**Sailing surface drone for lake and inshore survey**

**Who needs it**
- Water authorities and research groups want months of depth, wind and air-quality records without paying a crew.
- We build each boat to order and fit the customer's own sensors. Ten a year.

**What it is**
- An uncrewed, wind-driven boat with keel, rudder and solar-charged electrics. Echo sounder, wind and air sensors and a camera are standard.

**Size**
- Length at most 2.8 m, for a van
- Mass at most 60 kg without payload
- Draught at most 1.2 m; height over water at most 2.1 m

**Payload**
- 5 kg of sensors with M4 feet on a 25 mm grid
- One M8 circular connector (IEC 61076-2-104) for 12 V and data

**Sailing**
- 1 to 3 knots, in winds up to Beaufort 5 (10.7 m/s)
- Withstands a 17 m/s gust square on the sail, and the rudder hard over at 4 knots
- Comes upright after being knocked flat
- Stays afloat when flooded, with its payload

**Duty**
- Three summer months unattended, in fresh or brackish water, sun and spray
- Each day: soundings for 6 hours, radio and computer for 2.4 hours
- Two days without sun
- Live video to 800 m from shore, data to 1.5 km

**Handling**
- Switched off, and its drives stopped, from outside with the boat closed
- Opened for service without tools

**Cost**
- Parts and labour under €12,000 a boat
- Tooling under €15,000 in all, since a customer may order only one

---

## What the wind and water ask

The height limit leaves about 1.65 m for the sail once it clears the deck and carries its instruments. I use 1.39 m; with 0.66 m² of area that gives a mean chord of 0.475 m.

- **Beaufort 5:** 0.5 × 1.225 × 10.7² × 0.66 × 1.3 = 60 N.
- **Gust of 17 m/s, square on:** 0.5 × 1.225 × 17² × 0.66 × 1.1 = 130 N.
- **Rudder at 4 knots:** 0.5 × 1000 × 2.06² × 0.042 m² × 1.1 = about 100 N.
- **Knocked flat:** the keel's weight, taken as 220 N at the fin's tip.

Three knots needs little length, since a 2.4 m waterline allows about 2.43 × √2.4 = 3.8 knots. The hull is 2,500 mm long and about 300 mm wide.

## Choices that shape the boat

| Question | Chosen | Alternative | Why it loses |
|---|---|---|---|
| Sail | Rigid wing, mast about 120 mm behind the leading edge at mid-height | Soft sail of 0.66 m², hinged at its front edge | 60 N × 0.24 m = 14 N m to turn, against 60 × 0.14 = 8.4; its sheets chafe for three months |
| Stability | 13 kg bulb, 1.0 m under water | Ballast on the hull's floor, 0.11 m under water | 13 × 1.015 / 0.11 = 120 kg, twice the mass limit |
| Holding the wing | Worm gear | Motor held by current | (1.2 A)² × 2.4 Ω × 24 h = 83 Wh a day, over a third of the solar yield |
| Shell | Formed plastic on slotted frames | Hand-laid glass and epoxy | Lay-up and cure hours on every boat work against the €12,000 aim |

The mast stands at x = 875 mm from the stem and passes through a fixed bridge between two covers. The fin follows at 985 and the rudder at 2,270. Payload goes forward; battery and electronics go aft.

## Turning the wing without end

The wing must feather by the shorter way, so it has no stops. A 12-way slip ring in the shaft's foot carries power and data.

A 10 rpm, 3.5 N m worm gear motor drives 18 teeth into 90. That gives 2 rpm unloaded and, after losses, 16 N m rated. Beaufort 5 needs 8.4 N m. The gust needs 130 × 0.14 = 18 N m, which the 30 N m peak covers.

A knock-down could load the worm far more, so the wheel is gripped in a friction clutch: 2 faces × 0.25 × 2,350 N × 27 mm = 32 N m. Wheel and pinion then bear 490 MPa of 840, but the motor's worm 32 / 5 = 6.4 N m against 3.5 rated; its maker must confirm that, or a stronger one go in. About 80 N at the trailing edge turns a dead wing by hand.

The mast is a 35 × 2.5 mm tube. The gust acts 800 mm above the shaft's mouth: 104 N m / 1,937 mm³ = 54 MPa, well below 6061-T6's yield of 240. Two 40 × 62 × 12 bearings stand 120 mm apart. The lower takes 130 × 810 / 120 = 880 N, and the upper about 1,010 N.

## Keel and rudder

The fin spans 862 mm and ends in a 112 × 15 mm tenon. Knocked flat, it sees 220 × 872 mm = 192 N m, or 46 MPa. The printed socket round it sees about 1.4 MPa: 6 × 202 N m / (112 × 88² mm³). Four unevenly spaced M8 bolts let the keel fit one way round only.

The bulb is iron, because it holds M8 threads and any small foundry casts it.

The rudder's centre of area lies about 34 mm behind its stock, so it needs 100 N × 0.034 m = 3.4 N m. The servo gives 5 N m rated. With the 100 N put at the blade's tip, the 12 mm stock sees about 215 MPa; its cold-drawn bar yields at 500.

## Keeping water out

The covers lie flush in steps in the hull. Ten cam levers draw them onto 5 mm stops, so an 8 mm sponge gasket is squeezed to 5 and never crushed. The rudder trunk ends above the waterline under a lip seal. A bilge pump stands at the flat bottom's forward end, where the boat's trim collects water. Limber holes lead to it.

## Pieces for ten boats a year

No piece justifies an injection mould. Sheet, plate, bar and printed parts need little or no tooling; the forming tools and the bulb's patterns are the main outlay.

| Pieces | Material | Process and what it asks |
|---|---|---|
| Hull 3 mm, cover skins 2 mm, wing skins 1.2 mm | ASA | Vacuum forming; flared or drafted sides |
| Fixed decks | ASA | Laser-cut flat sheet |
| Frames, shelves, ribs | Marine plywood | Laser; tabs and slots locate frames and shelves |
| Cover cores; floats and bilge foam | PVC foam | Routed; sawn |
| Fin | 6061-T6 | Milled; straight lines from root to tip |
| Bulb halves | Cast iron | Sand-cast; milled joint face |
| Wing shaft, clutch hub | 316 | Turned; bearing seats ground in one holding |
| Wheel, pinion | 7075-T6, 420 | Turned and hobbed |
| Bearing tube, collar, rudder trunk | 6061-T6 | Turned; paired seats share one bore |
| Drive bracket, payload tray, battery strap | 5052-H32 | Laser-cut and bent |
| Rudder halves, keel socket, tip housing, electronics case | PA12 | Powder printing; no tool |

The hull is formed over a raised tool, so its inside has the true size and the frames bond to it with a 0.15 mm line.

## Power and leads

Daily use is 96 Wh without the wind and air sensors: navigation 29, lamp 8, controller and encoder 12, stop relay 10, radio and camera 10, computer 8, sounder 7, drives 12. Two 25 W panels lie on each face of the wing. I count 2.7 hours of full sun on an upright face in summer, averaged over the boat's headings, and a fifth lost: 50 W × 2.7 h × 0.8 = 108 Wh a pair, or 216 in all. One pair would leave 12 Wh, of which the wind and air sensors take up to 11, and would face one side only. Each pair has its junction box; the port one's lead crosses the wing behind the mast to the starboard one, from which one conduit leads into the mast. Both pairs could give up to 2 × 2.8 = 5.6 A, so the poles of the mast's dock carry 6 A. The battery holds 12.8 × 24 = 307 Wh.

Motor, servo, vane, battery, charge controller, sensors, radio and pump are bought. Leads from forward run through 26 mm holes in two frames, most of them to M8 plugs, coded so that different supplies can't be swapped. A hose of 6 mm bore takes bilge water overboard. The radio's aerial stands inside the plastic stern post, clear of the deck.

## Building and opening it

1. Slot the framework together, bond the bilge foam between its frames, and bond it all into the shell; add the decks.
2. Bolt the bulb to the fin and draw the fin up into its socket.
3. Pass the bench-built wing drive through the forward hatch and bolt it to the main bulkhead.
4. Fit rudder, battery, electronics and leads.
5. Step the finished wing. Its plug docks at the mast's heel, and one M8 cross bolt holds it.
6. Close the covers.

For service the levers are opened and their studs unscrewed by hand; then the covers lift off, the aft one once the stern post's lead is unplugged. The wing comes out after one bolt.

## Check against the brief

- **Length:** met, 2.50 m of 2.8.
- **Mass:** met on paper. The budget is 46 kg, but my sum of the pieces is about 52 kg of the 60 allowed; weigh the first boat.
- **Draught:** met, about 1.07 m of 1.2 with payload.
- **Height over water:** met, 1.84 m of 2.1 to the vane's top.
- **Payload and its connections:** met, M4 holes on a 25 mm grid and one M8 socket for 12 V and data. With 5 kg aboard the boat lies about 1.6° down by the bow.
- **Standard sensors:** met for echo sounder, air sensors and camera. The vane gives the wind's direction only; a wind-speed sensor must be added.
- **1 to 3 knots:** to be tested.
- **Beaufort 5:** to be tested. A square beam wind would heel the boat about 40°, so the controller must ease the wing early. Whether 1 knot is then left must be worked out; if not, the bulb must grow or the wing shrink.
- **Gust and rudder loads:** the metal parts worked out above hold; the plastic parts and the plywood bonds are to be tested.
- **Righting:** to be tested; estimated at 113 N m when flat. The port panels and their box, 0.86 kg about 1 m above the hull's middle, cost 8 N m of it. Water let in by the wing's drains isn't counted: 12 kg of it 0.93 m up would cancel the 113 N m, so how fast the wing fills and empties must be worked out.
- **Flooded with payload:** to be tested. About 62.6 litres stay displaced, against 52 + 5 = 57 kg, even if the payload displaces nothing. Ten of those litres are foam over the electronics case, under the fore shelf and under the main shelf, clear of payload and leads; without them 4.4 litres would be lacking. The 5.6 litres to spare cover a tenth of error in my 52 kg. How high the loaded boat lies when flooded has still to be worked out.
- **Three months:** to be tested. The energy suffices on the sum: 216 − 96 − 11 = 109 Wh a day are left with the wind and air sensors on all day, for the customer's sensors and for refilling the battery. Two dark days take 2 × 107 = 214 Wh, and two summer days put back 218 if the customer's sensors draw nothing. The 2.7 hours of sun are an estimate, so the yield must be measured and the customer's draw asked. Not shown either is how long the keel's two 15 g anodes last in brackish water, and seals and plastics in sun and spray.
- **Two days without sun:** met from a full battery, 307 / 96 = 3.2 days, or 2.9 with the wind and air sensors on all day, not counting the customer's sensors, for which 307 − 214 = 93 Wh are left.
- **Radio:** to be tested; I estimate 1 km for video and 2 km for data. The aerial is only about 0.25 m above the water, so a link budget must back this first.
- **Outside switching:** met, by magnets held to the hull at two reed switches.
- **Opening without tools:** met for both covers, not for the electronics case inside: its lid's eight screws must give way to hand fasteners, unless the buyer says that the covers are enough.
- **Cost and tooling:** not costed. Parts and hours must be priced, and quotes got for the forming tools and the bulb's patterns, before release.

The clutch slips only 2 N m above the motor's peak, so each one must be set on the bench. The tip lid's screw holes have 0.4 mm of room over 222 mm, so lid and housing are printed in one build.

design.py (build123d, millimetres) builds the pieces and their assembly, and ends with product, the parts list, where each made piece names the folder of its shop programs. Its other words: bodies: what moves as one, the first standing still; joins: how the copies of a body hold; joints: a tree, each at 0 in the pose drawn; holds_by: the pair that keeps a setting, or hand, or load; flexible: thin and springy; loops: pins that close a linkage; couples: gears, screws, belts and cables; cables: drawn only; order: each copy with the way it comes from, and how far; show: about six seconds of the product at work; carries: the load of its use; yearly: how many are made in a year; spec: the ratings, loads, sizes and flows of such a product; drives: what moves each axis; tools: tool points with their payload; balances: it walks, flies, swims or balances. Part 1 of 4:

FILE: design.py
"""Wing-sailed surface drone: hull with two covers, fin keel, rudder, and a rigid wing turned from below deck."""

import functools
import math

from build123d import *


# Places on the boat: x aft from the stem, y to starboard, z up from the deck. Places on the wing: x aft from the mast.

LENGTH, HALF_BEAM = 2500, 150
DECK = 1205  # deck over the underside of the bulb
DEPTH = 255  # deck over the flat of the bottom
WALL, DECK_T = 3, 3
GLUE = 0.15  # bond line between a shell and what is bonded into it
HULL_PLAN = [(0, 0), (0, 36), (45, 72), (130, 100), (330, 124), (700, 147), (1100, 153), (1600, 139), (2050, 118), (2290, 103), (2420, 82), (LENGTH, 42), (LENGTH, 0)]  # control polygon of the sheer
HULL_LINES = [(0, 0, 0, HALF_BEAM), (40, 2.5, 2.5, 147), (100, 6, 15, 143), (158, 40, 75, 140), (212, 140, 225, 129), (251, 340, 470, 88), (DEPTH, 500, 660, 46)]  # control rows: depth, bow drawn in, stern drawn in, half beam; the topsides flare to leave their tool
SEAM = 35  # the covers' seam under the deck
FORE_BAY, AFT_BAY = (128, 800), (950, 2362)
VENT_X, VENT_Z, VENT_D, VENT_HOLE = 1658, -103, 6, 6.2
OUTLET_X, OUTLET_Z, OUTLET_D, OUTLET_HOLE, OUTLET_L = 1655, -70, 10, 10.2, 32  # the bilge pump's, to starboard

# Framework
PLY, HEAVY_PLY, THIN_PLY = 9, 12, 6
TAB, TAB_PLAY = 20, 0.2
FORE_FLOOR_X, KEEL_FLOOR_X, MID_FLOOR_X, RUDDER_FRAME_X = 480, 1185, 1620, 2060
FORE_SHELF_Z, SHELF_Z, RUDDER_SHELF_Z = -130, -200, -110  # their undersides
SHELF_TAB_Y = 40
COAMING_TAB_IN, HATCH_IN, HATCH_R = 30, 42, 25
BEAM_TAB = 80
ARCH_HALF, ARCH_TOP, ARCH_FOOT = 106, -47, -170  # the opening through which the wing drive goes in
WAY_Y, WAY_Z, WAY_D = 96, -158, 26  # cable ways in main bulkhead and keel floor
SERVO_WAY = (40, -160, 16)
LIMBER_D, LIMBER_RISE = 16, 3  # notches at the foot of the main bulkhead, the floors and the rudder frame let bilge water run to the pump
FOAM_PLAN = [(0, -68), (55, -56), (90, -34), (90, 34), (55, 56), (0, 68)]
FOAM_TOP, FOAM_H, FOAM_BEVEL = -6, 115, 30
FLOAT_SIZE, FLOAT_X = (230, 170, 95), (630, 1112)  # foam under the covers, with which the flooded boat stays up
AFT_FLOAT = [(1680, 85), (1980, 72)]  # x and half width of its ends; it hangs over the electronics case
FORE_BILGE_FOAM = [(42, -184), (60, -168), (67.7, -145)], [(64, -232), (91, -208), (112, -145)]  # half sections at the bow bulkhead and at the fore floor
MAIN_BILGE_FOAM, MAIN_BILGE_FOAM_Z = (136, 35), SHELF_Z - 3  # width and height; its top clears the tee nuts
TEE_HOLE, TEE_FLANGE_T = 6.5, 1.2
CLEAR = {3: 3.4, 4: 4.5, 5: 5.5, 8: 9}  # ISO 273 clearance holes
DOWEL_PRESS = 0.02  # holes for dowels are reamed so much under size

# Covers
COVER_GAP, COVER_H, COVER_SKIN, COVER_EDGE_R, COVER_CORNER_R, COVER_DRAFT = 1.5, 33, 2, 4, 6, 1.5
CORE_T, GASKET_T, GASKET_W, GASKET_IN, COVER_FRAME_W, COVER_FRAME_T, COVER_LINER_T = 24, 8, 10, 2.6, 38, 4, 3
COVER_FRAME_Z = -COVER_SKIN - CORE_T - COVER_FRAME_T
FORE_LATCH_X, AFT_LATCH_X, LATCH_IN = (156, 776), (974, 1631, 2338), 22
LEVER_TURNS = (0, 180, 180, 180, 75, 0, 0, 0, 0, 180)  # port, then starboard, from the bow aft
SLEEVE_D, SLEEVE_L = 10, CORE_T
CAM_Z, CAM_D, LATCH_STUD_L, LATCH_PAD_D = 10.5, 15, 46, 16
LATCH_SEAL_T, LATCH_Z = 1.5, 1.2  # the rubber washer under each latch, free and squeezed

# Stern post
POST_X, POST_TUBE_D, POST_TUBE_WALL, POST_FLOOR, POST_TUBE_L = 2106, 60, 3, 10, 104
POST_FOOT_D, POST_BASE_D, POST_BASE_H, POST_CAP_D, POST_CAP_Z, POST_H = 74, 65, 19, 66, 107, 127
POST_SCREW_R, POST_WAY_D, POST_PLUG_T, POST_LEAD_D = 20, 12, 8, 4
POST_RING, POST_GROOVE = (54, 3), (53.4, 61.2, 2.3)  # O-ring round screws and cable way, squeezed 23%
POST_SPIGOT_D, POST_SPIGOT_Z, POST_ROOM = POST_TUBE_D - 2 * POST_TUBE_WALL - 0.4, 27, (44, 20)  # tube and cap lift off this spigot as one head
HEAD_RING, HEAD_GROOVE_D, HEAD_GROOVE_W, HEAD_RING_Z = (49, 3), 49.4, 4, 22.5  # its O-ring, squeezed 23%
HEAD_SCREW_Z, HEAD_SCREW_TURNS, HEAD_SCREW_HOLE = 15, (45, 105), 3.2  # its two screws, to starboard
MOUTH_D, MOUTH_L, MOUTH_ANGLE = 56, 7.5, 20  # the tube's mouth clears the O-ring past the screw holes, then leads it in, ISO 3601-2
CAMERA_Z, CAMERA_TURN, CAMERA_D, CAMERA_HOLE = 76, 220, 16, 16.25
AERIAL_X, AERIAL_D, AERIAL_R, AERIAL_STEM, AERIAL_OUT, AERIAL_BACK = 4, 3, 5, 24, 6, 11
AERIAL_Z, AERIAL_THREAD_L, AERIAL_NUT_T = POST_H - 19, 8, 1.5  # the hooks carry no signal; each is held under the cap by a nut on its M3 foot
WHIP_Y, WHIP_D, WHIP_L = 8, 8, 30  # the radio's 2.4 GHz whip stands on the modem, whose case is its ground; tube and cap are its radome and take no metallic or carbon paint
SMA_D, SMA_PITCH, SMA_L, SMA_GRIP, SMA_SEAT, SMA_NUT = 6.35, 25.4 / 36, 9.5, 5.3, (4.6, 1.9), (8, 8)  # SMA, IEC 61169-15, 1/4-36 UNS; seat: bore, depth; nut: across flats, height

# Keel
KEEL_X = 985  # the fin's leading edge at its root
BULB_D, BULB_L, BULB_FLAT, BULB_NOSE = 90, 480, 41, 150  # BULB_NOSE: ahead of the fin's tip
BULB_FULL_X, BULB_TAIL_D = 170, 12
KEEL_BED = 2  # sealant between the fin's shoulder and the shell, which is not clamped
FIN_SPAN = DECK - DEPTH - KEEL_BED - BULB_D / 2 - BULB_FLAT
FIN_ROOT, FIN_TIP, FIN_TAIL = (0, 220, 22), (50, 180, 16), 0.6  # leading edge, trailing edge, thickness
SOCKET_H, SOCKET_W, SOCKET_FOOT_W, SOCKET_ROOF, SOCKET_WEB, SOCKET_FLANGE_T = 105, 34, 76, 12, 6, 10
TENON_X, TENON_L, TENON_T, TENON_R, TENON_CHAMFER = 82, 112, 15, 5, 2
TENON_H = KEEL_BED + WALL + SOCKET_H - SOCKET_ROOF
TOE_X, TOE_L, TOE_T, TOE_H = 95, 54, 12, 36
KEEL_BOLT_PITCH, KEEL_THREAD_L, TOE_BOLT_Z, BULB_SEAT_Y = 28, 20, 20, 28
TOE_HOLE, BULB_THREAD_L, BULB_SEAT_D = 8.4, 25, 15
KEEL_BOLT_X = [TENON_X + x for x in (-42, -14, 14, 38)]  # uneven, so that the keel bolts on one way round only
TOE_BOLT_X = [TOE_X + KEEL_BOLT_PITCH * k for k in (-0.5, 0.5)]
KEEL_SLOT = (TENON_L + 18, TENON_T + 2.6, 4)
BULB_POCKET, BULB_END_BOLT_X = (TOE_L + 2 * TENON_R + 1, TOE_H + 2, TOE_T / 2 + 0.05), (70, 320)
KEEL_PLATE, KEEL_SLEEVE_D = (TENON_L + 6, 28, 4), 14  # the bolts, drawn up to 10 N m, clamp plate, sleeves and tenon: metal only
ANODE_AT, ANODE_D, ANODE_T, ANODE_SEAT_Y, ANODE_RECESS = (80, 120 - FIN_SPAN), 40, 7, 7.5, 2

# Wing
MAST_X, MAST_D, MAST_WALL = 875, 35, 2.5
WING_FOOT, WING_KNEE, WING_TOP, SKIN = 114, 290, 1504, 1.2
ROOT_ROW = (WING_FOOT, -83, 206, 48)  # height, leading edge, trailing edge, thickness
WING_LINES = [(WING_KNEE, -117, 400), (425, -118, 401), (695, -122, 410), (1100, -108, 374), (1370, -86, 321), (WING_TOP, -77, 297)]  # control rows
WING_THICKNESS, WING_TAIL = 0.15, 0.75  # NACA 0015, and half of its blunt trailing edge
RIB_Z = [WING_FOOT, WING_KNEE, 530, 770, 1010, 1250, WING_TOP - HEAVY_PLY]
RIB_T = [THIN_PLY] * 6 + [HEAVY_PLY]
LEAD_STRIP_X, LEAD_STRIP_T = -62, 1  # a formed strap inside the leading edge laps both skins back to here
TRAIL_STRIP = (12, 46, 3)  # near and far side from the edge, thickness
RIB_TAIL, RIB_WEB = 38, 10
RIB_PIN_D, RIB_PIN_L = 5, 70  # clocks the second rib to the cross bolt; the seven ribs' bonds carry the torque
PANEL_X, PANEL_Z, PANEL_W, PANEL_H, PANEL_T = -20, (320, 900), 280, 540, 2  # solar panels, two on each face
JUNCTION_Z, JUNCTION_SIZE = 880, (60, 22, 12)  # on each face their leads meet in a box on the skin between them
WING_LEAD_X, WING_LEAD_HOLE = 22, 4.2  # the port box's lead crosses the wing behind the mast, and both boxes cover its holes
CONDUIT_D, CONDUIT_WALL, CONDUIT_HOLE = 8, 1, 8.2  # leads from the starboard box into the mast

# Wing tip, from the wing's top
TIP_FRONT, TIP_BACK, TIP_W, TIP_GAP, TIP_SEAM, TIP_TOP, TIP_WALL = -61, 193, 60, 5, 24, 42, 2.5
TIP_PAD_D, TIP_SCREW_X, TIP_SEAT_Z = 56, 23, 30
TIP_SCREWS = [(-38, -20), (-38, 20), (45, -21), (45, 21), (183, 0)]
TIP_PARTITION, TIP_LAND_W, TIP_GASKET_T, TIP_GASKET_Z = 66, 4.5, 3, TIP_SEAM - 2  # ahead of the partition the housing is sealed; behind it air comes in
TIP_WAY_D, TIP_SPIGOT, SENSOR_LEAD_Z, VANE_LEAD_Z = 16, 16, 13.5, 34
NODE_X, GAS_X, AIR_X = 43, 98, 148
NODE_SIZE, GAS_SIZE, AIR_SIZE = (26, 26, 12), (36, 24, 14), (52, 43, 22)
VANE_X, VANE_BOSS_D, VANE_BOSS_Z, VANE_BOSS_ROOF, VANE_TURN = 98, 42, 70, 4, 35
LAMP_X, LAMP_PAD_D, LAMP_Z, LAMP_D, LAMP_H, LAMP_LEAD_X = -11, 50, 44.5, 28, 40, -49
GROMMET_HOLE, GROMMET_PANEL, LAMP_LEAD_D = 5, 1.5, 3

COLLAR_D, COLLAR_H, COLLAR_FLANGE_D, COLLAR_FLANGE_T, COLLAR_SCREW_R = 52, 11, 84, 10, 37
COLLAR_BORE, COLLAR_SPIGOT = MAST_D + 1.2, (61.95, 6)  # the spigot stands in the bearings' bore, so that seal and bearings share one axis
BEAM_Z = -DECK_T - HEAVY_PLY
MAST_SEAL = (MAST_D, 52, 7)  # DIN 3760
BEARING_BORE, BEARING_D, BEARING_W = 40, 62, 12  # 6908
UPPER_BEARING_Z, LOWER_BEARING_Z, TUBE_BORE = -46, -166, BEARING_D + 0.02  # H7; the outer rings are set in retaining compound
TUBE_D, TUBE_TOP, TUBE_FLANGE_D, TUBE_FLANGE_T, TUBE_SPIGOT_D, TUBE_LIP_D, TUBE_SCREW_R, WINDOW_D = 68, -25.5, 92, 8, 66, 56, 40, 18
CLIP_D, CLIP_T, CLIP_SLOT = 65, 2, 2.15  # DIN 472
CLIP_Z = UPPER_BEARING_Z + BEARING_W + 0.1
SHAFT_TOP, SHAFT_D, SOCKET_D, MAST_HEEL, CROSS_BOLT_Z, CROSS_SEAT_R = -30, 46, MAST_D + 0.2, -135, -112, 24.5
CROSS_HOLE, SPOT_FACE_D, HEEL_H, HEEL_TOP = 8.2, 15, 8, CROSS_BOLT_Z + 10
CLOCK_PIN, CLOCK_PIN_R, CLOCK_PIN_Z = (4, 10), 14.5, MAST_HEEL + 3.5  # the heel's notch drops over it, so that the wing steps one way only
BAND_D, BAND_TOP, BAND_FOOT = 52, -100, -140  # gives the cross bolt one diameter of thread
PLUG_T, MAST_PLUG_Z, LEAD_Y, SIGNAL_D, SOLAR_D = 10, 3 - TIP_SPIGOT, 8.5, 5, 3.5  # the plug that seals the mast's head, and the two cables in the mast
DOCK_SOCKET_D, DOCK_PLUG_D, DOCK_H = 22, 24, 8  # the wing's cables end in a plug that meets its socket as the mast is stepped
SLIP_RING_D, SLIP_RING_L, ROTOR_D, ROTOR_L, LINER_BORE = 12.5, 24, 5, 6.5, 10
SEAT_D, TAIL_D, TAIL_END, SHAFT_BORE, SHAFT_ROOM = 30, 20, -218, 15, (26, -150)
KEY_L, KEY_W, KEY_H, KEY_DEPTH, KEY_Z, KEY_PLAY = 16, 8, 7, 4, -175.6, 0.4  # DIN 6885; it has this play at each end, so that it never props the pressure plate
BRACKET_T, BRACKET_R, BRACKET_HALF, BRACKET_WEB, BRACKET_BOLT_Y, BRACKET_BOLT_AT = 3, 4, 66, 55, 52, (25, 43)
LOWER_BRACKET_Z = -170  # its underside
SHIM_T, SHIM_H = 1, 40  # a shim of 0.5 to 1.5 sets the mast upright
BRACKET_BACK = AFT_BAY[0] - HEAVY_PLY - SHIM_T - MAST_X
BRACKET_BOLTS = [(side * BRACKET_BOLT_Y, LOWER_BRACKET_Z + at) for side in (-1, 1) for at in BRACKET_BOLT_AT]
CLINCH_HOLE = 6.4
MODULE, WHEEL_TEETH, PINION_TEETH, BACKLASH = 1.25, 90, 18, 0.08
CENTRES = MODULE * (WHEEL_TEETH + PINION_TEETH) / 2
WHEEL_Z, WHEEL_W, WHEEL_WEB, WHEEL_RECESS_D = -191, 14, 5, 68
# The wheel's web is gripped between two friction rings and slips at 32 N m (2 faces x 0.25 x 2350 N x 27 mm), just over the motor's peak.
# So a knock-down swings the wing and spares the gears, and 80 N at the trailing edge turns it by hand to where the cross bolt comes out.
CLUTCH_D, CLUTCH_BORE, FRICTION_T, PRESSURE_T, HUB_FLANGE_T = 64, 42, 2, 4, 4
CLUTCH_SPRING = (31, 63, 1.8, 3.5)  # DIN 2093 C: bore, outside, thickness, and its height as the nut sets it, from 4.15 free
PINION_Z, PINION_W, PINION_HUB_D, PINION_TOP, PINION_SET_Z, PINION_END_PLAY = -192, 16, 17, -168.3, -173.6, 0.2
PINION_BUSH, PINION_JOURNAL_D = (14, 16, 4, 22), 13.95  # bore, outside, length, flange
MOTOR_Z, MOTOR_SHAFT_D, MOTOR_SHAFT_L, MOTOR_FLAT, MOTOR_FLAT_L, TAG_OUT = LOWER_BRACKET_Z + BRACKET_T, 8, 15, 3, 12, 10.4
MOTOR_HOLES = [(x, y) for x in (-35, 13) for y in (-15, 15)]
STANDOFFS, STANDOFF_L = [(x, y) for x in (-42, 42) for y in (-56, 56)], 25
GUARD_T, GUARD_HOLE_D = 4, 54
GUARD_Z = LOWER_BRACKET_Z - STANDOFF_L - GUARD_T
PLATE_DOWELS, PLATE_DOWEL_D, PLATE_DOWEL_BODY_D = [(-54, -38), (28, 59)], 6, 10  # locate the gear plate under the bracket
RING_D, RING_GAP = 51, 0.2
READER_SCREWS = [(x, -RING_D / 2 - RING_GAP - 17) for x in (-14, 14)]
STAY_SCREWS, STAY_W, STAY_T = [(-9.5, 36), (9.5, 36)], 10, 3.5

# Steering
RUDDER_X, LINK_L, ARM = 2270, 120, 40
SERVO_X = RUDDER_X - LINK_L
BLADE_Z, BLADE_SPAN, BLADE_ROOT, BLADE_TIP, BLADE_TAIL = -226, 350, (-31, 109, 20), (-22, 78, 12), 0.9
STOCK_D, STOCK_BURIED, STOCK_TOP = 11.95, 190, -71
TANG_D, TANG_L, TANG_Z = 5, 60, (-30, -100, -170)
TRUNK_D, TRUNK_BORE, TRUNK_TOP, TRUNK_FLANGE_D, TRUNK_FLANGE_T = 28, 14, -87.5, 40, 4
TRUNK_FOOT, TRUNK_POCKET, TRUNK_HOLE = BLADE_Z + 1.5, 9, TRUNK_D + 0.3
TRUNK_BLOCK_D, TRUNK_BLOCK_Z = 64, -178
RUDDER_SEAL = (12, 22, 7)  # DIN 3760
TILLER_Z, TILLER_T, TILLER_BORE, TILLER_HUB_D, TILLER_END_D, TILLER_PIN_D = -85, 12, 12, 24, 14, 4
SERVO_PLATE, SERVO_PLATE_X, SERVO_BOLTS = (200, 64, 4), 16.5, [(x, y) for x in (-44, 44) for y in (-25, 25)]
SERVO_EARS = [(x, y) for x in (-37.5, 37.5) for y in (-8.9, 8.9)]
SERVO_NOTCH = (-41.5, 6)  # lets the servo's lead down through the plate
SERVO_Z = RUDDER_SHELF_Z + PLY + SERVO_PLATE[2]
LINK_Z = TILLER_Z + TILLER_T + 5
RUDDER_RANGE, RUDDER_STOP_R, RUDDER_STOP_TURN, RUDDER_STOP_L = 40, 30, 70, 20  # the tiller meets its stops at 43 degrees
RUDDER_STOPS = [(RUDDER_X + side * RUDDER_STOP_R * math.sin(math.radians(RUDDER_STOP_TURN)), RUDDER_STOP_R * math.cos(math.radians(RUDDER_STOP_TURN))) for side in (-1, 1)]

# Electrics and payload
SHELF_TOP = SHELF_Z + PLY
BATTERY_X, BATTERY_SIZE, BATTERY_POSTS = 1330, (175, 166, 125), [(65, 60), (65, -60)]
STRAP_W, STRAP_T, STRAP_R, STRAP_FOOT, PAD_T = 60, 2, 2, 30, 3
STRAP_HALF, STRAP_H = BATTERY_SIZE[0] / 2 + 1.5, BATTERY_SIZE[2] - PLY + 2  # inside
STRAP_BOLTS = [(x * (STRAP_HALF + 21), y * 18) for x in (-1, 1) for y in (-1, 1)]
CHARGER_AT, CHARGER_SIZE, CHARGER_SCREWS = (1540, -40), (113, 100, 40), [(-50, -42), (50, -42), (-50, 42), (50, 42)]
ISOLATOR_AT, ISOLATOR_SCREWS = (1487, 70), [(-16, -24), (16, 24)]
CASE_X, CASE_L, CASE_W, CASE_H, CASE_WALL, CASE_RIM, CASE_R, LID_T, LID_GASKET_T = 1840, 200, 130, 50, 4, 6, 8, 4, 3
CASE_LIP, CASE_LIP_H, CASE_LUG_W, CASE_LUG_T = 2.3, 2, 16, 6
CASE_BOLTS = [(x, y) for x in (-114, 114) for y in (-63, 63)]
LID_SCREWS = [(x, side * (CASE_W + CASE_RIM - CASE_WALL) / 2) for x in (-90, 0, 90) for side in (-1, 1)] + [(side * (CASE_L + CASE_RIM - CASE_WALL) / 2, 0) for side in (-1, 1)]
PORT_Z, PORT_PITCH, PORT_PANEL, GLAND_HOLE, GLAND_NUT_T = 16, 19, 3, 12.3, 3
PANEL_SOCKET_HOLE, PANEL_NUT_T, PANEL_SOCKET_TAIL, LEAD_PLUG_L = 10.2, 2.5, 15, 32  # circular connectors M8, IEC 61076-2-104 and -114
FRONT_PORTS = [PORT_PITCH * (k - 2.5) for k in range(6)]  # encoder, sounder, supply, motor, pump, mast
BACK_PORTS = [*FRONT_PORTS[:2], FRONT_PORTS[-1]]  # stern post, stop switch, servo
BOARD_X, BOARD_Z, BOARD_L, BOARD_W, BOARD_T = -14, 10, 110, 116, 1.6
BOARD_HOLES = [(-36, -52), (-36, 52), (36, -52), (36, 52)]
COMPUTER_X, COMPUTER_HOLES = 67, [(x, y) for x in (-11.5, 11.5) for y in (-29, 29)]
TRAY_X, TRAY_L, TRAY_W, TRAY_H, TRAY_T, TRAY_R, TRAY_GRID = 330, 260, 116, 24, 2, 2, 25
TRAY_SOCKET_X, TRAY_SOCKET_Z = 100, 14
TRAY_BOLTS = [(x, y) for x in (-118, 118) for y in (-36, 36)]
SOUNDER_X = 582
PUMP_AT, PUMP_D, PUMP_H, PUMP_BARB, PUMP_BARB_L, HOSE_BORE = (532, 0), 44, 58, (-10, 11), 12, 6  # the boat trims by the bow, so the bilge is deepest at the flat bottom's fore end
REED_SIZE, REED_IN, MAIN_REED_X, STOP_REED_X = (32, 15, 8), 13, 1420, 1990  # under the aft coaming, above water and out of the wing's sweep: main switch to starboard, stop to port

BASE, TOP = (Align.CENTER, Align.CENTER, Align.MIN), (Align.CENTER, Align.CENTER, Align.MAX)


# ---------------------------------------------------------------- lines


def faired(rows, t):
    """The point at t (0 to 1) of the cubic B-spline that has these control rows."""
    spans = len(rows) - 3
    knots = [0] * 3 + [k / spans for k in range(spans + 1)] + [1] * 3
    k = min(int(t * spans), spans - 1)
    near = rows[k:k + 4]
    for step in (1, 2, 3):
        shares = [(t - knots[k + j + step]) / (knots[k + j + 4] - knots[k + j + step]) for j in range(4 - step)]
        near = [[u + s * (v - u) for u, v in zip(a, b)] for a, b, s in zip(near, near[1:], shares)]
    return near[0]


def faired_at(rows, value):
    """The same curve, where its first column has this value."""
    low, high = 0, 1
    for _ in range(40):
        middle = (low + high) / 2
        low, high = (middle, high) if faired(rows, middle)[0] < value else (low, middle)
    return faired(rows, low)


def half_breadth(x, depth=0):
    _, bow, stern, half = faired_at(HULL_LINES, depth)
    return faired_at(HULL_PLAN, (x - bow) / (1 - (bow + stern) / LENGTH))[1] * half / HALF_BEAM


def hull_point(along, down, inset):
    def outside(along, down):
        (x, y), (depth, bow, stern, half) = faired(HULL_PLAN, along), faired(HULL_LINES, down)
        return Vector(bow + x * (1 - (bow + stern) / LENGTH), y * half / HALF_BEAM, -depth)

    here = outside(along, down)
    return here + (outside(along, down + 1e-6) - here).cross(outside(along + 1e-6, down) - here).normalized() * inset


def waterline(down, inset):
    shares = [k / 40 for k in range(41)]
    points = [hull_point(s, down, inset) for s in shares]
    if down in (0, 1):
        points = [Vector(p.X, p.Y, down * (inset - DEPTH)) for p in points]
    points[0].Y = points[-1].Y = 0
    ends = [Vector(0, hull_point(0.001, down, inset).Y * 1000), Vector(0, -hull_point(0.999, down, inset).Y * 1000)]
    side = Edge.make_spline(points, ends, parameters=shares, scale=False)
    return Wire([side, side.mirror(Plane.XZ)])


@functools.cache
def hull_form(inset=0):
    """The hull as a solid, or the room that lies so far inside its skin."""
    return Solid.make_loft([waterline(k / 24, inset) for k in range(25)])


def inside_at(plane):
    """The outline that fits into the hull on this plane, in the plane's own coordinates."""
    cut = hull_form(WALL + GLUE).intersect(Face.make_rect(3 * LENGTH, 3 * LENGTH, plane)).faces()[0]
    flat = plane.to_local_coords(cut)
    return flat if flat.normal_at().Z > 0 else -flat


def bay_outline(bay, inset, radius, ends=None):
    """The plan of a bay at the seam, drawn in from the hull's side and from its two ends."""
    ends = inset if ends is None else ends
    xs = [bay[0] + ends + (bay[1] - bay[0] - 2 * ends) * k / 20 for k in range(21)]
    side = [(x, half_breadth(x, SEAM) - inset) for x in xs]
    with BuildSketch() as outline:
        with BuildLine():
            Spline(*side)
            Spline(*[(x, -y) for x, y in side])
            for x, y in (side[0], side[-1]):
                Line((x, y), (x, -y))
        make_face()
        fillet(outline.vertices(), radius)
    return outline.sketch.face()


def latch_places(stations):
    return [(x, side * round(half_breadth(x, SEAM) - LATCH_IN)) for x in stations for side in (-1, 1)]


def coaming_tabs(x):
    return [side * round(half_breadth(x, SEAM) - COAMING_TAB_IN) for side in (-1, 1)]


def side_plane(breadth, x, z, side):
    """Square to a skin that stands breadth(x, z) from the middle, to starboard (side 1) or to port (-1)."""
    spot = lambda x, z: Vector(x, side * breadth(x, z), z)
    along, up = spot(x + 0.5, z) - spot(x - 0.5, z), spot(x, z + 0.5) - spot(x, z - 0.5)
    return Plane(spot(x, z), x_dir=along, z_dir=up.cross(along) * side)


def vent_plane():
    return side_plane(lambda x, z: half_breadth(x, -z), VENT_X, VENT_Z, -1)


def outlet_plane():
    return side_plane(lambda x, z: half_breadth(x, -z), OUTLET_X, OUTLET_Z, 1)


def reed_at(x, side):
    return x, side * round(half_breadth(x, SEAM + PLY) - REED_IN), -SEAM - PLY


def round_about(radius, count, start=0):
    return [(radius * math.cos(a), radius * math.sin(a)) for a in (math.radians(start + 360 * k / count) for k in range(count))]


def foil_point(u, lead, trail, thickness, tail=0, inset=0):
    """A point on one side of a NACA four-digit section; u runs from the nose (0) to the tail (1)."""
    def outside(u):
        s = u * u
        return Vector(lead + (trail - lead) * s, 5 * thickness * (0.2969 * u - 0.126 * s - 0.3516 * s**2 + 0.2843 * s**3 - 0.1036 * s**4) + tail * s)

    way = (outside(u + 1e-7) - outside(u)).normalized()
    return outside(u) + Vector(way.Y, -way.X) * inset


def foil_side(z, *section, **more):
    """The starboard side of that section at height z."""
    shares = [k / 16 for k in range(17)]
    at = lambda u: foil_point(u, *section, **more) + Vector(0, 0, z)
    points = [at(u) for u in shares]
    points[0].Y = 0
    return Edge.make_spline(points, [Vector(0, at(0.001).Y * 1000), (at(1) - at(0.999)) * 1000], parameters=shares, scale=False)


def closed(side, *corners):
    points = [side @ 1, *corners, side @ 0]
    return Wire([side, *(Edge.make_line(a, b) for a, b in zip(points, points[1:]))])


def whole_foil(z, lead, trail, thickness, tail):
    side = foil_side(z, lead, trail, thickness, tail=tail)
    return Wire([side, Edge.make_line((trail, tail, z), (trail, -tail, z)), side.mirror(Plane.XZ)])


def wing_row(z):
    """Leading edge, trailing edge, thickness and tail of the wing at height z."""
    _, lead, trail = faired_at(WING_LINES, max(z, WING_KNEE))
    row, share = (lead, trail, WING_THICKNESS * (trail - lead)), min((z - WING_FOOT) / (WING_KNEE - WING_FOOT), 1)
    return [*(a + share * (b - a) for a, b in zip(ROOT_ROW[1:], row)), WING_TAIL]


def wing_breadth(x, z):
    lead, trail, *_ = row = wing_row(z)
    return foil_point(math.sqrt((x - lead) / (trail - lead)), *row).Y


@functools.cache
def wing_form(inset=0):
    """The starboard half of the wing as a solid; with an inset, the room under its skin, open at the parting."""
    def section(z):
        side = foil_side(z, *wing_row(z), inset=inset)
        return closed(side, side @ 0 - Vector(0, 5) if inset else side @ 1 - Vector(0, WING_TAIL))

    foot = Solid.make_loft([section(WING_FOOT), section(WING_KNEE)])
    return foot.fuse(Solid.make_loft([section(WING_KNEE + (WING_TOP - WING_KNEE) * k / 10) for k in range(11)]))


def gear_outline(teeth):
    """Involute teeth of 20 degrees, the first on +x."""
    pitch = MODULE * teeth / 2
    base, tip, root = pitch * math.cos(math.radians(20)), pitch + MODULE, pitch - 1.25 * MODULE
    involute = lambda r: math.tan(a := math.acos(min(base / r, 1))) - a
    half = lambda r: (math.pi * MODULE / 2 - BACKLASH) / (2 * pitch) + involute(pitch) - involute(r)
    polar = lambda r, a: Vector(r * math.cos(a), r * math.sin(a))
    radii, step, edges = [root + 0.3 * MODULE + (tip - root - 0.3 * MODULE) * k / 4 for k in range(5)], 2 * math.pi / teeth, []
    for a in (step * k for k in range(teeth)):
        edges.append(Edge.make_spline([polar(r, a - half(r)) for r in radii]))
        edges.append(Edge.make_three_point_arc(polar(tip, a - half(tip)), polar(tip, a), polar(tip, a + half(tip))))
        edges.append(Edge.make_spline([polar(r, a + half(r)) for r in radii[::-1]]))
        edges.append(Edge.make_three_point_arc(polar(radii[0], a + half(radii[0])), polar(root, a + step / 2), polar(radii[0], a + step - half(radii[0]))))
    return Face(Wire(edges))


def half_section(points):
    """A turned piece's half section from corners (diameter, z) or (diameter, z, chamfer), as (radius, z)."""
    out = []
    for before, (d, z, *broken), after in zip([points[-1], *points], points, [*points[1:], points[0]]):
        here = Vector(d / 2, z)
        near = [here + (Vector(p[0] / 2, p[1]) - here).normalized() * broken[0] for p in (before, after)] if broken else [here]
        out += [(p.X, p.Y) for p in near]
    return out


def turned(points):
    with BuildPart() as piece:
        with BuildSketch(Plane.XZ):
            Polygon(*half_section(points), align=None)
        revolve(axis=Axis.Z)
    return piece.part


def cut_out(outline, thickness):
    with BuildPart() as piece:
        with BuildSketch():
            add(outline)
        extrude(amount=thickness, dir=(0, 0, 1))
    return piece.part


# ---------------------------------------------------------------- hull


def keel_slot_outline():
    with BuildSketch() as slot:
        with Locations((KEEL_X + TENON_X, 0)):
            RectangleRounded(*KEEL_SLOT)
    return slot.sketch


def make_hull():
    with BuildPart() as hull:
        add(hull_form())
        add(hull_form(WALL), mode=Mode.SUBTRACT)
        split(bisect_by=Plane.XY.offset(-DECK_T - GLUE), keep=Keep.BOTTOM)
        for front, back in (FORE_BAY, AFT_BAY):  # the covers lie flush in these steps
            with Locations(((front + back) / 2, 0, -SEAM)):
                Box(back - front, 3 * HALF_BEAM, SEAM, align=BASE, mode=Mode.SUBTRACT)
        with BuildSketch(Plane.XY.offset(-DEPTH - 1)):  # fin and rudder trunk
            add(keel_slot_outline())
            with Locations((RUDDER_X, 0)):
                Circle(TRUNK_HOLE / 2)
        extrude(amount=DEPTH / 2, mode=Mode.SUBTRACT)
        for plane, d in ((vent_plane(), VENT_HOLE), (outlet_plane(), OUTLET_HOLE)):
            with Locations(plane):
                Cylinder(d / 2, 4 * WALL, mode=Mode.SUBTRACT)
    return hull.part


def deck_outline(front, back):
    with BuildSketch() as deck:
        add(Pos(Z=DECK_T) * hull_form().intersect(Face.make_rect(3 * LENGTH, LENGTH, Plane.XY.offset(-DECK_T))).faces()[0])
        with Locations(((front + back) / 2, 0)):
            Rectangle(back - front, 3 * HALF_BEAM, mode=Mode.INTERSECT)
    return deck.sketch


def make_bow_deck():
    return cut_out(deck_outline(-1, FORE_BAY[0]), DECK_T)


def make_stern_deck():
    return cut_out(deck_outline(AFT_BAY[1], LENGTH + 1), DECK_T)


def make_bridge_deck():
    with BuildPart() as deck:
        with BuildSketch():
            add(deck_outline(FORE_BAY[1], AFT_BAY[0]))
            with Locations((MAST_X, 0)):
                Circle(COLLAR_D / 2 + 0.2, mode=Mode.SUBTRACT)
        extrude(amount=DECK_T)
    return deck.part


def frame_outline(x, top, mortises, limbers=()):
    """A bulkhead or floor seen from aft, its narrower face at x. mortises: (y, underside) of each tab that it takes. limbers: y of each notch."""
    with BuildSketch() as frame:
        add(inside_at(Plane.YZ.offset(x)))
        keel = frame.sketch.bounding_box().min.Y
        with Locations((0, top)):
            Rectangle(3 * HALF_BEAM, DEPTH, align=(Align.CENTER, Align.MIN), mode=Mode.SUBTRACT)
        for y, z in mortises:
            with Locations((y, z + PLY / 2)):
                Rectangle(TAB + TAB_PLAY, PLY + TAB_PLAY, mode=Mode.SUBTRACT)
        for y in limbers:
            with Locations((y, keel)):
                SlotCenterToCenter(2 * LIMBER_RISE, LIMBER_D, rotation=90, mode=Mode.SUBTRACT)
    return frame.sketch


KEEL_LIMBERS = [side * (SOCKET_FOOT_W + LIMBER_D) / 2 for side in (-1, 1)]  # beside the keel socket


def coaming_mortises(x):
    return [(y, -SEAM - PLY) for y in coaming_tabs(x)]


def shelf_mortises(z):
    return [(-SHELF_TAB_Y, z), (SHELF_TAB_Y, z)]


def make_bow_bulkhead():
    return cut_out(frame_outline(FORE_BAY[0] - PLY, -DECK_T, coaming_mortises(FORE_BAY[0]) + shelf_mortises(FORE_SHELF_Z)), PLY)


def make_stern_bulkhead():
    return cut_out(frame_outline(AFT_BAY[1] + PLY, -DECK_T, coaming_mortises(AFT_BAY[1]) + shelf_mortises(RUDDER_SHELF_Z)), PLY)


def make_arch_bulkhead():
    with BuildPart() as bulkhead:
        with BuildSketch():
            add(frame_outline(FORE_BAY[1], -DECK_T, coaming_mortises(FORE_BAY[1])))
            with Locations((0, BEAM_Z)):
                Rectangle(BEAM_TAB + TAB_PLAY, 2 * HEAVY_PLY, align=(Align.CENTER, Align.MIN), mode=Mode.SUBTRACT)
            with Locations((0, ARCH_TOP)):
                RectangleRounded(2 * ARCH_HALF, DEPTH, HATCH_R, align=(Align.CENTER, Align.MAX), mode=Mode.SUBTRACT)
            with Locations((0, ARCH_FOOT)):
                Rectangle(3 * HALF_BEAM, DEPTH, align=(Align.CENTER, Align.MAX), mode=Mode.SUBTRACT)
        extrude(amount=PLY)
    return bulkhead.part


def make_main_bulkhead():
    with BuildPart() as bulkhead:
        with BuildSketch():
            add(frame_outline(AFT_BAY[0] - HEAVY_PLY, -DECK_T, coaming_mortises(AFT_BAY[0]), KEEL_LIMBERS))
            with Locations((0, BEAM_Z)):
                Rectangle(BEAM_TAB + TAB_PLAY, 2 * HEAVY_PLY, align=(Align.CENTER, Align.MIN), mode=Mode.SUBTRACT)
            with Locations((-WAY_Y, WAY_Z), (WAY_Y, WAY_Z)):
                Circle(WAY_D / 2, mode=Mode.SUBTRACT)
        extrude(amount=HEAVY_PLY)
        with Locations(*BRACKET_BOLTS):
            Hole(CLEAR[5] / 2)
    return bulkhead.part


def make_fore_floor():
    return cut_out(frame_outline(FORE_FLOOR_X, FORE_SHELF_Z + 25, shelf_mortises(FORE_SHELF_Z), [0]), PLY)


def make_keel_floor():
    with BuildPart() as floor:
        with BuildSketch():
            add(frame_outline(KEEL_FLOOR_X + PLY, WAY_Z + 30, shelf_mortises(SHELF_Z), KEEL_LIMBERS))
            with Locations((-WAY_Y, WAY_Z), (WAY_Y, WAY_Z)):
                Circle(WAY_D / 2, mode=Mode.SUBTRACT)
        extrude(amount=PLY)
    return floor.part


def make_mid_floor():
    with BuildPart() as floor:
        with BuildSketch():
            add(frame_outline(MID_FLOOR_X + PLY, SHELF_Z, [], [0]))
            with Locations(*shelf_mortises(SHELF_Z)):
                Rectangle(TAB, 2 * PLY)
        extrude(amount=PLY)
    return floor.part


def make_rudder_frame():
    with BuildPart() as frame:
        with BuildSketch():
            add(frame_outline(RUDDER_FRAME_X + PLY, RUDDER_SHELF_Z + 22, shelf_mortises(SHELF_Z) + shelf_mortises(RUDDER_SHELF_Z), [0]))
            with Locations(SERVO_WAY[:2]):
                Circle(SERVO_WAY[2] / 2, mode=Mode.SUBTRACT)
        extrude(amount=PLY)
    return frame.part


def panel_outline(z, front, back, front_tabs, back_tabs, tab=TAB, reach=(PLY, PLY)):
    """A level panel with its underside at z, between two frames, with tabs into both."""
    with BuildSketch() as panel:
        add(inside_at(Plane.XY.offset(z)))
        with Locations(((front + back) / 2, 0)):
            Rectangle(back - front, 3 * HALF_BEAM, mode=Mode.INTERSECT)
        for x, tabs, length in ((front, front_tabs, reach[0]), (back, back_tabs, reach[1])):
            with Locations(*[(x, y) for y in tabs]):
                Rectangle(2 * length, tab)
    return panel.sketch


def coaming(bay, stations, reach):
    with BuildPart() as ring:
        with BuildSketch():
            add(panel_outline(-SEAM - PLY, *bay, coaming_tabs(bay[0]), coaming_tabs(bay[1]), reach=reach))
            add(bay_outline(bay, HATCH_IN, HATCH_R), mode=Mode.SUBTRACT)
        extrude(amount=PLY)
        with Locations(*latch_places(stations)):
            Hole(TEE_HOLE / 2)
    return ring.part


def make_fore_coaming():
    return coaming(FORE_BAY, FORE_LATCH_X, (PLY, PLY))


def make_aft_coaming():
    return coaming(AFT_BAY, AFT_LATCH_X, (HEAVY_PLY, PLY))


def make_mast_beam():
    with BuildPart() as beam:
        with BuildSketch():
            add(panel_outline(BEAM_Z, FORE_BAY[1] + PLY, AFT_BAY[0] - HEAVY_PLY, [0], [0], BEAM_TAB, (PLY, HEAVY_PLY)))
        extrude(amount=HEAVY_PLY)
        with Locations((MAST_X, 0)):
            Hole(COLLAR_D / 2 + GLUE)
            with Locations(*round_about(COLLAR_SCREW_R, 4, 45)):
                Hole(2.5 / 2)
    return beam.part


def shelf_outline(z, front, back):
    return panel_outline(z, front, back, *[(-SHELF_TAB_Y, SHELF_TAB_Y)] * 2)


def moved(points, x, y=0):
    return [(x + p[0], y + p[1]) for p in points]


def make_fore_shelf():
    with BuildPart() as shelf:
        with BuildSketch():
            add(shelf_outline(FORE_SHELF_Z, FORE_BAY[0], FORE_FLOOR_X))
            with Locations((TRAY_X, 0)):
                RectangleRounded(TRAY_L - 50, TRAY_W - 20, 15, mode=Mode.SUBTRACT)
        extrude(amount=PLY)
        with Locations(*moved(TRAY_BOLTS, TRAY_X)):
            Hole(TEE_HOLE / 2)
    return shelf.part


def make_main_shelf():
    with BuildPart() as shelf:
        with BuildSketch():
            add(shelf_outline(SHELF_Z, KEEL_FLOOR_X + PLY, RUDDER_FRAME_X))
            with Locations(*[(MID_FLOOR_X + PLY / 2, y) for y, _ in shelf_mortises(SHELF_Z)]):
                Rectangle(PLY + TAB_PLAY, TAB + TAB_PLAY, mode=Mode.SUBTRACT)
            with Locations((BATTERY_X, 0), (CASE_X, 0)):
                RectangleRounded(130, 90, 20, mode=Mode.SUBTRACT)
        extrude(amount=PLY)
        with Locations(*moved(STRAP_BOLTS, BATTERY_X), *moved(CASE_BOLTS, CASE_X)):
            Hole(TEE_HOLE / 2)
        with Locations(*moved(CHARGER_SCREWS, *CHARGER_AT), *moved(ISOLATOR_SCREWS, *ISOLATOR_AT)):
            Hole(2.5 / 2)
    return shelf.part


def make_rudder_shelf():
    with BuildPart() as shelf:
        with BuildSketch():
            add(shelf_outline(RUDDER_SHELF_Z, RUDDER_FRAME_X + PLY, AFT_BAY[1]))
            with Locations((SERVO_X + SERVO_PLATE_X, 0)):
                RectangleRounded(86, 32, 3, mode=Mode.SUBTRACT)
        extrude(amount=PLY)
        with Locations((RUDDER_X, 0)):
            Hole(TRUNK_HOLE / 2)
        with Locations(*moved(SERVO_BOLTS, SERVO_X + SERVO_PLATE_X), *RUDDER_STOPS):
            Hole(TEE_HOLE / 2)
    return shelf.part


def make_buoyancy_block():
    with BuildPart() as block:
        with BuildSketch():
            Polygon(*FOAM_PLAN, align=None)
        extrude(amount=-FOAM_H)
        split(bisect_by=Plane((0, 0, -FOAM_H), z_dir=(-math.tan(math.radians(FOAM_BEVEL)), 0, 1)))
    return block.part


def make_float():
    with BuildPart() as block:
        Box(*FLOAT_SIZE, align=TOP)
    return block.part


def make_aft_float():
    with BuildPart() as block:
        with BuildSketch():
            Polygon(*[(x, -y) for x, y in AFT_FLOAT], *AFT_FLOAT[::-1], align=None)
        extrude(amount=-FLOAT_SIZE[2])
    return block.part


def make_fore_bilge_foam():
    """Sawn flat on every side; bilge water runs under it to the pump."""
    with BuildPart() as block:
        for x, half in zip((FORE_BAY[0] + GLUE, FORE_FLOOR_X - GLUE), FORE_BILGE_FOAM):
            with BuildSketch(Plane.YZ.offset(x)):
                Polygon(*half, *[(-y, z) for y, z in half[::-1]], align=None)
        loft()
    return block.part


def make_main_bilge_foam():
    """Between keel floor and mid floor, above their limber holes."""
    with BuildPart() as block:
        Box(MID_FLOOR_X - KEEL_FLOOR_X - PLY - 2 * GLUE, *MAIN_BILGE_FOAM, align=TOP)
    return block.part


# ---------------------------------------------------------------- covers


def cover_form(bay, inset=0, below=0):
    """A cover as a solid with its top at z = 0, or the room under its skin."""
    def section(z):
        drawn_in = inset + (z + COVER_H) * math.tan(math.radians(COVER_DRAFT))
        return Pos(Z=z) * bay_outline(bay, drawn_in, COVER_CORNER_R - inset, drawn_in + COVER_GAP)

    with BuildPart() as form:
        loft([section(-COVER_H - below), section(-inset)])
        fillet(form.edges().group_by(Axis.Z)[-1], COVER_EDGE_R - inset)
    return form.part


def post_screws():
    return moved(round_about(POST_SCREW_R, 3), POST_X)


def cover_screws(bay):
    return latch_places(FORE_LATCH_X) if bay == FORE_BAY else latch_places(AFT_LATCH_X) + post_screws()


def cover_skin(bay):
    with BuildPart() as skin:
        add(cover_form(bay))
        add(cover_form(bay, COVER_SKIN, 1), mode=Mode.SUBTRACT)
        with Locations(*cover_screws(bay)):
            Hole(CLEAR[5] / 2, 2 * COVER_SKIN)
        if bay == AFT_BAY:
            with Locations((POST_X, 0)):
                Hole(POST_WAY_D / 2, 2 * COVER_SKIN)
    return skin.part


def cover_core(bay, thickness):
    inset = COVER_EDGE_R + 1
    with BuildPart() as core:
        with BuildSketch():
            add(bay_outline(bay, inset, COVER_CORNER_R, inset + COVER_GAP))
        extrude(amount=thickness)
        with Locations(*cover_screws(bay)):
            Hole(SLEEVE_D / 2 + 0.1)
        if bay == AFT_BAY:
            with Locations((POST_X, 0)):
                Hole(POST_WAY_D / 2)
    return core.part


def cover_frame(bay, ties):
    inset = COVER_SKIN + GLUE + 0.25
    with BuildPart() as frame:
        with BuildSketch():
            add(bay_outline(bay, inset, COVER_CORNER_R - COVER_SKIN, inset + COVER_GAP + 0.4))  # the ends have room for the skin's shrinkage
            stops = [bay[0], *ties, bay[1]]
            for window in zip(stops, stops[1:]):
                add(bay_outline(window, COVER_FRAME_W, HATCH_R), mode=Mode.SUBTRACT)
        extrude(amount=COVER_FRAME_T)
        with Locations(*cover_screws(bay)):
            Hole(CLEAR[5] / 2)
        if bay == AFT_BAY:
            with Locations((POST_X, 0)):
                Hole(POST_WAY_D / 2)
    return frame.part


def gasket(bay):
    """Soft EPDM sponge, 10 kPa at a quarter. It is squeezed from 8 to 5 at the latches; between them the covers bow by 0.5 under it, and by 1.3 more at most in the sun."""
    with BuildPart() as ring:
        with BuildSketch():
            for inset, mode in ((GASKET_IN, Mode.ADD), (GASKET_IN + GASKET_W, Mode.SUBTRACT)):
                add(bay_outline(bay, inset, COVER_CORNER_R - COVER_SKIN, inset + COVER_GAP), mode=mode)
        extrude(amount=GASKET_T)
    return ring.part


def make_cover_stop():
    """The latch draws the cover down on this, so that the gasket isn't crushed."""
    return make_ring(CLEAR[5], LATCH_PAD_D, SEAM + COVER_FRAME_Z)


def make_latch_seal():
    """The studs stand inside the gasket: each is sealed on its plain shank."""
    return make_ring(4.5, LATCH_PAD_D, LATCH_SEAL_T)


def make_fore_cover():
    return cover_skin(FORE_BAY)


def make_aft_cover():
    return cover_skin(AFT_BAY)


def make_fore_core():
    return cover_core(FORE_BAY, CORE_T - COVER_LINER_T)


def make_fore_cover_liner():
    """Plywood under the skin balances the plywood frame, so that this cover, which has no latch amidships, stays flat when warm."""
    return cover_core(FORE_BAY, COVER_LINER_T)


def make_aft_core():
    return cover_core(AFT_BAY, CORE_T)


def make_fore_cover_frame():
    return cover_frame(FORE_BAY, [])


def make_aft_cover_frame():
    return cover_frame(AFT_BAY, [AFT_LATCH_X[1], POST_X])


def make_fore_gasket():
    return gasket(FORE_BAY)


def make_aft_gasket():
    return gasket(AFT_BAY)


# ---------------------------------------------------------------- stern post


def make_post_plug():
    """Rubber, 15% of its wall larger than the cable way: squeezed, it seals and grips the cable."""
    with BuildPart() as plug:
        Cylinder(POST_WAY_D / 2 + 0.7, POST_PLUG_T, align=BASE)
        Hole(POST_LEAD_D / 2)
    return plug.part


def post_plane(turn, z):
    """Faces outward from the post's axis."""
    way = Vector(1, 0).rotate(Axis.Z, turn)
    return Plane((0, 0, z), x_dir=(-way.Y, way.X, 0), z_dir=way)


def head_screw_planes():
    return [post_plane(turn, HEAD_SCREW_Z).offset(POST_BASE_D / 2) for turn in HEAD_SCREW_TURNS]

def make_post_base():
    with BuildPart() as base:
        add(turned([(POST_WAY_D, 0), (POST_FOOT_D, 0), (POST_FOOT_D, 4), (POST_BASE_D, 11), (POST_BASE_D, POST_BASE_H, 0.8), (POST_TUBE_D + 0.4, POST_BASE_H, 0.6), (POST_TUBE_D + 0.4, POST_FLOOR),
                    (POST_SPIGOT_D, POST_FLOOR), (POST_SPIGOT_D, POST_SPIGOT_Z, 1), (POST_ROOM[0], POST_SPIGOT_Z), POST_ROOM, (POST_WAY_D, POST_ROOM[1], 1)]))
        with Locations(*round_about(POST_SCREW_R, 3)):  # heat-set inserts M5
            Cylinder(3, 10.5, align=BASE, mode=Mode.SUBTRACT)
        add(make_ring(*POST_GROOVE), mode=Mode.SUBTRACT)
        with Locations((0, 0, HEAD_RING_Z - HEAD_GROOVE_W / 2)):
            add(make_ring(HEAD_GROOVE_D, POST_TUBE_D, HEAD_GROOVE_W), mode=Mode.SUBTRACT)
        with Locations(*head_screw_planes()):  # clearance in the rim, a pilot in the spigot
            Hole(HEAD_SCREW_HOLE / 2, POST_TUBE_WALL + 1)
            Hole(2.3 / 2, 15)
    return base.part


def camera_plane():
    return post_plane(CAMERA_TURN, CAMERA_Z)


POST_BORE, POST_TUBE_TOP, MOUTH_TOP = POST_TUBE_D - 2 * POST_TUBE_WALL, POST_FLOOR + POST_TUBE_L, POST_FLOOR + MOUTH_L
POST_TUBE_SECTION = [(MOUTH_D, POST_FLOOR, 0.3), (POST_TUBE_D, POST_FLOOR), (POST_TUBE_D, POST_TUBE_TOP), (POST_BORE, POST_TUBE_TOP),
                     (POST_BORE, MOUTH_TOP + (MOUTH_D - POST_BORE) / 2 / math.tan(math.radians(MOUTH_ANGLE))), (MOUTH_D, MOUTH_TOP)]


def make_post_tube():
    with BuildPart() as tube:
        add(turned(POST_TUBE_SECTION))
        with Locations(camera_plane()):
            Cylinder(CAMERA_HOLE / 2, POST_TUBE_D, align=BASE, mode=Mode.SUBTRACT)
        with Locations(*head_screw_planes()):
            Hole(HEAD_SCREW_HOLE / 2, 3 * POST_TUBE_WALL)
    return tube.part


def make_post_cap():
    seat, bore = POST_FLOOR + POST_TUBE_L, POST_TUBE_D + 0.4
    with BuildPart() as cap:
        with BuildSketch(camera_plane()):  # the hood hangs down the tube and frames the camera
            Ellipse(13, 17)
            Polygon((-6, 0), (8, 0), (12, POST_CAP_Z - CAMERA_Z + 2), (1, POST_CAP_Z - CAMERA_Z + 2), align=None)
        extrude(amount=POST_CAP_D)
        Cylinder(POST_CAP_D / 2 - 0.5, POST_H, align=BASE, mode=Mode.INTERSECT)
        add(turned([(0, POST_CAP_Z), (POST_CAP_D, POST_CAP_Z), (POST_CAP_D, POST_H - 8), (POST_CAP_D - 14, POST_H), (0, POST_H)]))
        Cylinder(bore / 2, seat, align=BASE, mode=Mode.SUBTRACT)
        with Locations(camera_plane()):
            Cylinder(CAMERA_HOLE / 2, POST_TUBE_D, align=BASE, mode=Mode.SUBTRACT)
        with Locations((-AERIAL_X, 0, POST_H), (AERIAL_X, 0, POST_H)):
            Hole(AERIAL_D / 2 + 0.1, POST_H - seat)
    return cap.part


def make_aerial():
    knee, top = AERIAL_STEM + AERIAL_R, AERIAL_STEM + 3 * AERIAL_R
    with BuildPart() as aerial:
        with BuildLine(Plane.XZ):
            Line((0, 0), (0, AERIAL_STEM))
            RadiusArc((0, AERIAL_STEM), (AERIAL_R, knee), AERIAL_R)
            Line((AERIAL_R, knee), (AERIAL_R + AERIAL_OUT, knee))
            ThreePointArc((AERIAL_R + AERIAL_OUT, knee), (2 * AERIAL_R + AERIAL_OUT, knee + AERIAL_R), (AERIAL_R + AERIAL_OUT, top))
            Line((AERIAL_R + AERIAL_OUT, top), (AERIAL_R + AERIAL_OUT - AERIAL_BACK, top))
        with BuildSketch():
            Circle(AERIAL_D / 2)
        sweep()
    return aerial.part


# ---------------------------------------------------------------- keel


def make_keel_socket():
    """Its two flanges take the fin's side loads to the main bulkhead and the keel floor."""
    front, back, middle = AFT_BAY[0] - KEEL_X, KEEL_FLOOR_X - KEEL_X, (AFT_BAY[0] + KEEL_FLOOR_X) / 2 - KEEL_X
    with BuildPart() as socket:
        with BuildSketch() as plan:
            with Locations((TENON_X, 0)):
                Rectangle(TENON_L + 22, SOCKET_W)
            with Locations((middle, 0)):
                Rectangle(back - front, SOCKET_WEB)
            with Locations((front + SOCKET_WEB / 2, 0), (back - SOCKET_WEB / 2, 0)):
                Rectangle(SOCKET_WEB, SOCKET_FOOT_W)
            fillet([v for v in plan.vertices() if front + 1 < v.X < back - 1 and abs(v.Y) < SOCKET_W], 5)
        extrude(amount=SOCKET_H)
        with Locations((middle, 0, 0), (middle, 0, SOCKET_H - SOCKET_FLANGE_T)):
            Box(back - front, SOCKET_FOOT_W, SOCKET_FLANGE_T, align=BASE)
        with Locations((TENON_X - KEEL_BOLT_PITCH, 0), (TENON_X + KEEL_BOLT_PITCH, 0)):
            Box(SOCKET_WEB, SOCKET_FOOT_W, SOCKET_H, align=BASE)
        with Locations((TENON_X, 0)):
            Box(TENON_L + 0.5, TENON_T + 0.4, SOCKET_H - SOCKET_ROOF, align=BASE, mode=Mode.SUBTRACT)
        for z, more in ((0, 1), (TENON_R, 0)):  # lead-in, which also clears the tenon's root radii
            with BuildSketch(Plane.XY.offset(z)):
                with Locations((TENON_X, 0)):
                    Rectangle(TENON_L + 0.5 + 6 * more, TENON_T + 0.4 + 2 * more)
        loft(mode=Mode.SUBTRACT)
        with Locations(*[(x, 0, SOCKET_H) for x in KEEL_BOLT_X]):
            Hole(KEEL_SLEEVE_D / 2 + GLUE, SOCKET_ROOF)
    return socket.part


def make_keel_plate():
    with BuildPart() as plate:
        with BuildSketch():
            RectangleRounded(*KEEL_PLATE[:2], 6)
        extrude(amount=KEEL_PLATE[2])
        with Locations(*[(x - TENON_X, 0) for x in KEEL_BOLT_X]):
            Hole(CLEAR[8] / 2)
    return plate.part


def tenon_outline(x, length, height):
    """A tenon that stands on y = 0, with a radius into each shoulder."""
    with BuildSketch() as tenon:
        with Locations((x, 0)):
            Rectangle(length, height, align=(Align.CENTER, Align.MIN))
            Rectangle(length + 2 * TENON_R, TENON_R, align=(Align.CENTER, Align.MIN))
        with Locations((x - length / 2 - TENON_R, TENON_R), (x + length / 2 + TENON_R, TENON_R)):
            Circle(TENON_R, mode=Mode.SUBTRACT)
        chamfer(tenon.vertices().group_by(Axis.Y)[-1], TENON_CHAMFER)
    return tenon.sketch


def anode_planes():
    return [Plane((ANODE_AT[0], side * ANODE_SEAT_Y, ANODE_AT[1]), x_dir=(1, 0, 0), z_dir=(0, side, 0)) for side in (-1, 1)]


def make_fin():
    with BuildPart() as fin:
        add(Solid.make_loft([whole_foil(0, *FIN_ROOT, FIN_TAIL), whole_foil(-FIN_SPAN, *FIN_TIP, FIN_TAIL)]))
        with BuildSketch(Plane.XZ):
            add(tenon_outline(TENON_X, TENON_L, TENON_H))
        extrude(amount=TENON_T / 2, both=True)
        with BuildSketch(Plane.YZ):  # lead-in along the tenon's top
            with Locations((-TENON_T / 2, TENON_H), (TENON_T / 2, TENON_H)):
                RegularPolygon(TENON_CHAMFER, 4)
        extrude(amount=FIN_ROOT[1], mode=Mode.SUBTRACT)
        with BuildSketch(Plane((0, 0, -FIN_SPAN), x_dir=(1, 0, 0), z_dir=(0, 1, 0))):
            add(tenon_outline(TOE_X, TOE_L, TOE_H))
            with Locations(*[(x, TOE_BOLT_Z) for x in TOE_BOLT_X]):
                Circle(TOE_HOLE / 2, mode=Mode.SUBTRACT)
        extrude(amount=TOE_T / 2, both=True)
        with Locations(*[(x, 0, TENON_H) for x in KEEL_BOLT_X]):  # M8
            Hole(4, KEEL_THREAD_L)
            Hole(6.8 / 2, KEEL_THREAD_L + 5)
        with Locations(*anode_planes()):  # bare spot faces, and M5 through
            Cylinder(ANODE_D / 2 + 0.5, ANODE_T, align=BASE, mode=Mode.SUBTRACT)
            Hole(2.5, ANODE_SEAT_Y + 1)
    return fin.part


def bulb_form():
    """An elliptic nose and a tail of one arc."""
    with BuildPart() as form:
        with BuildSketch(Plane.XY):
            with BuildLine():
                EllipticalCenterArc((BULB_FULL_X, 0), BULB_FULL_X, BULB_D / 2, start_angle=90, arc_size=90)
                TangentArc((BULB_FULL_X, BULB_D / 2), (BULB_L, BULB_TAIL_D / 2), tangent=(1, 0))
                Polyline((BULB_L, BULB_TAIL_D / 2), (BULB_L, 0), (0, 0))
            make_face()
        revolve(axis=Axis.X)
    return form.part.rotate(Axis.X, 90)


def bulb_x(x):
    """Where a place on the fin lies along the bulb."""
    return x - FIN_TIP[0] + BULB_NOSE


def bulb_bolts():
    """(x, z) on the bulb: two through the fin's toe, and one toward each end."""
    return [(bulb_x(x), BULB_FLAT - TOE_BOLT_Z) for x in TOE_BOLT_X] + [(x, 0) for x in BULB_END_BOLT_X]


def bulb_pocket():
    """The room for the fin's toe, open to the top."""
    with BuildSketch() as pocket:
        with Locations((bulb_x(TOE_X), BULB_FLAT)):
            RectangleRounded(BULB_POCKET[0], 2 * BULB_POCKET[1], 7)
    return pocket.sketch


def bulb_half(side):
    with BuildPart() as half:
        add(bulb_form())
        with Locations((0, 0, BULB_FLAT)):
            Box(BULB_L, BULB_D, BULB_D, align=(Align.MIN, Align.MIN if side > 0 else Align.MAX, Align.MAX), mode=Mode.INTERSECT)
        with BuildSketch(Plane.XZ):
            add(bulb_pocket())
        extrude(amount=BULB_POCKET[2], both=True, mode=Mode.SUBTRACT)
    return half.part
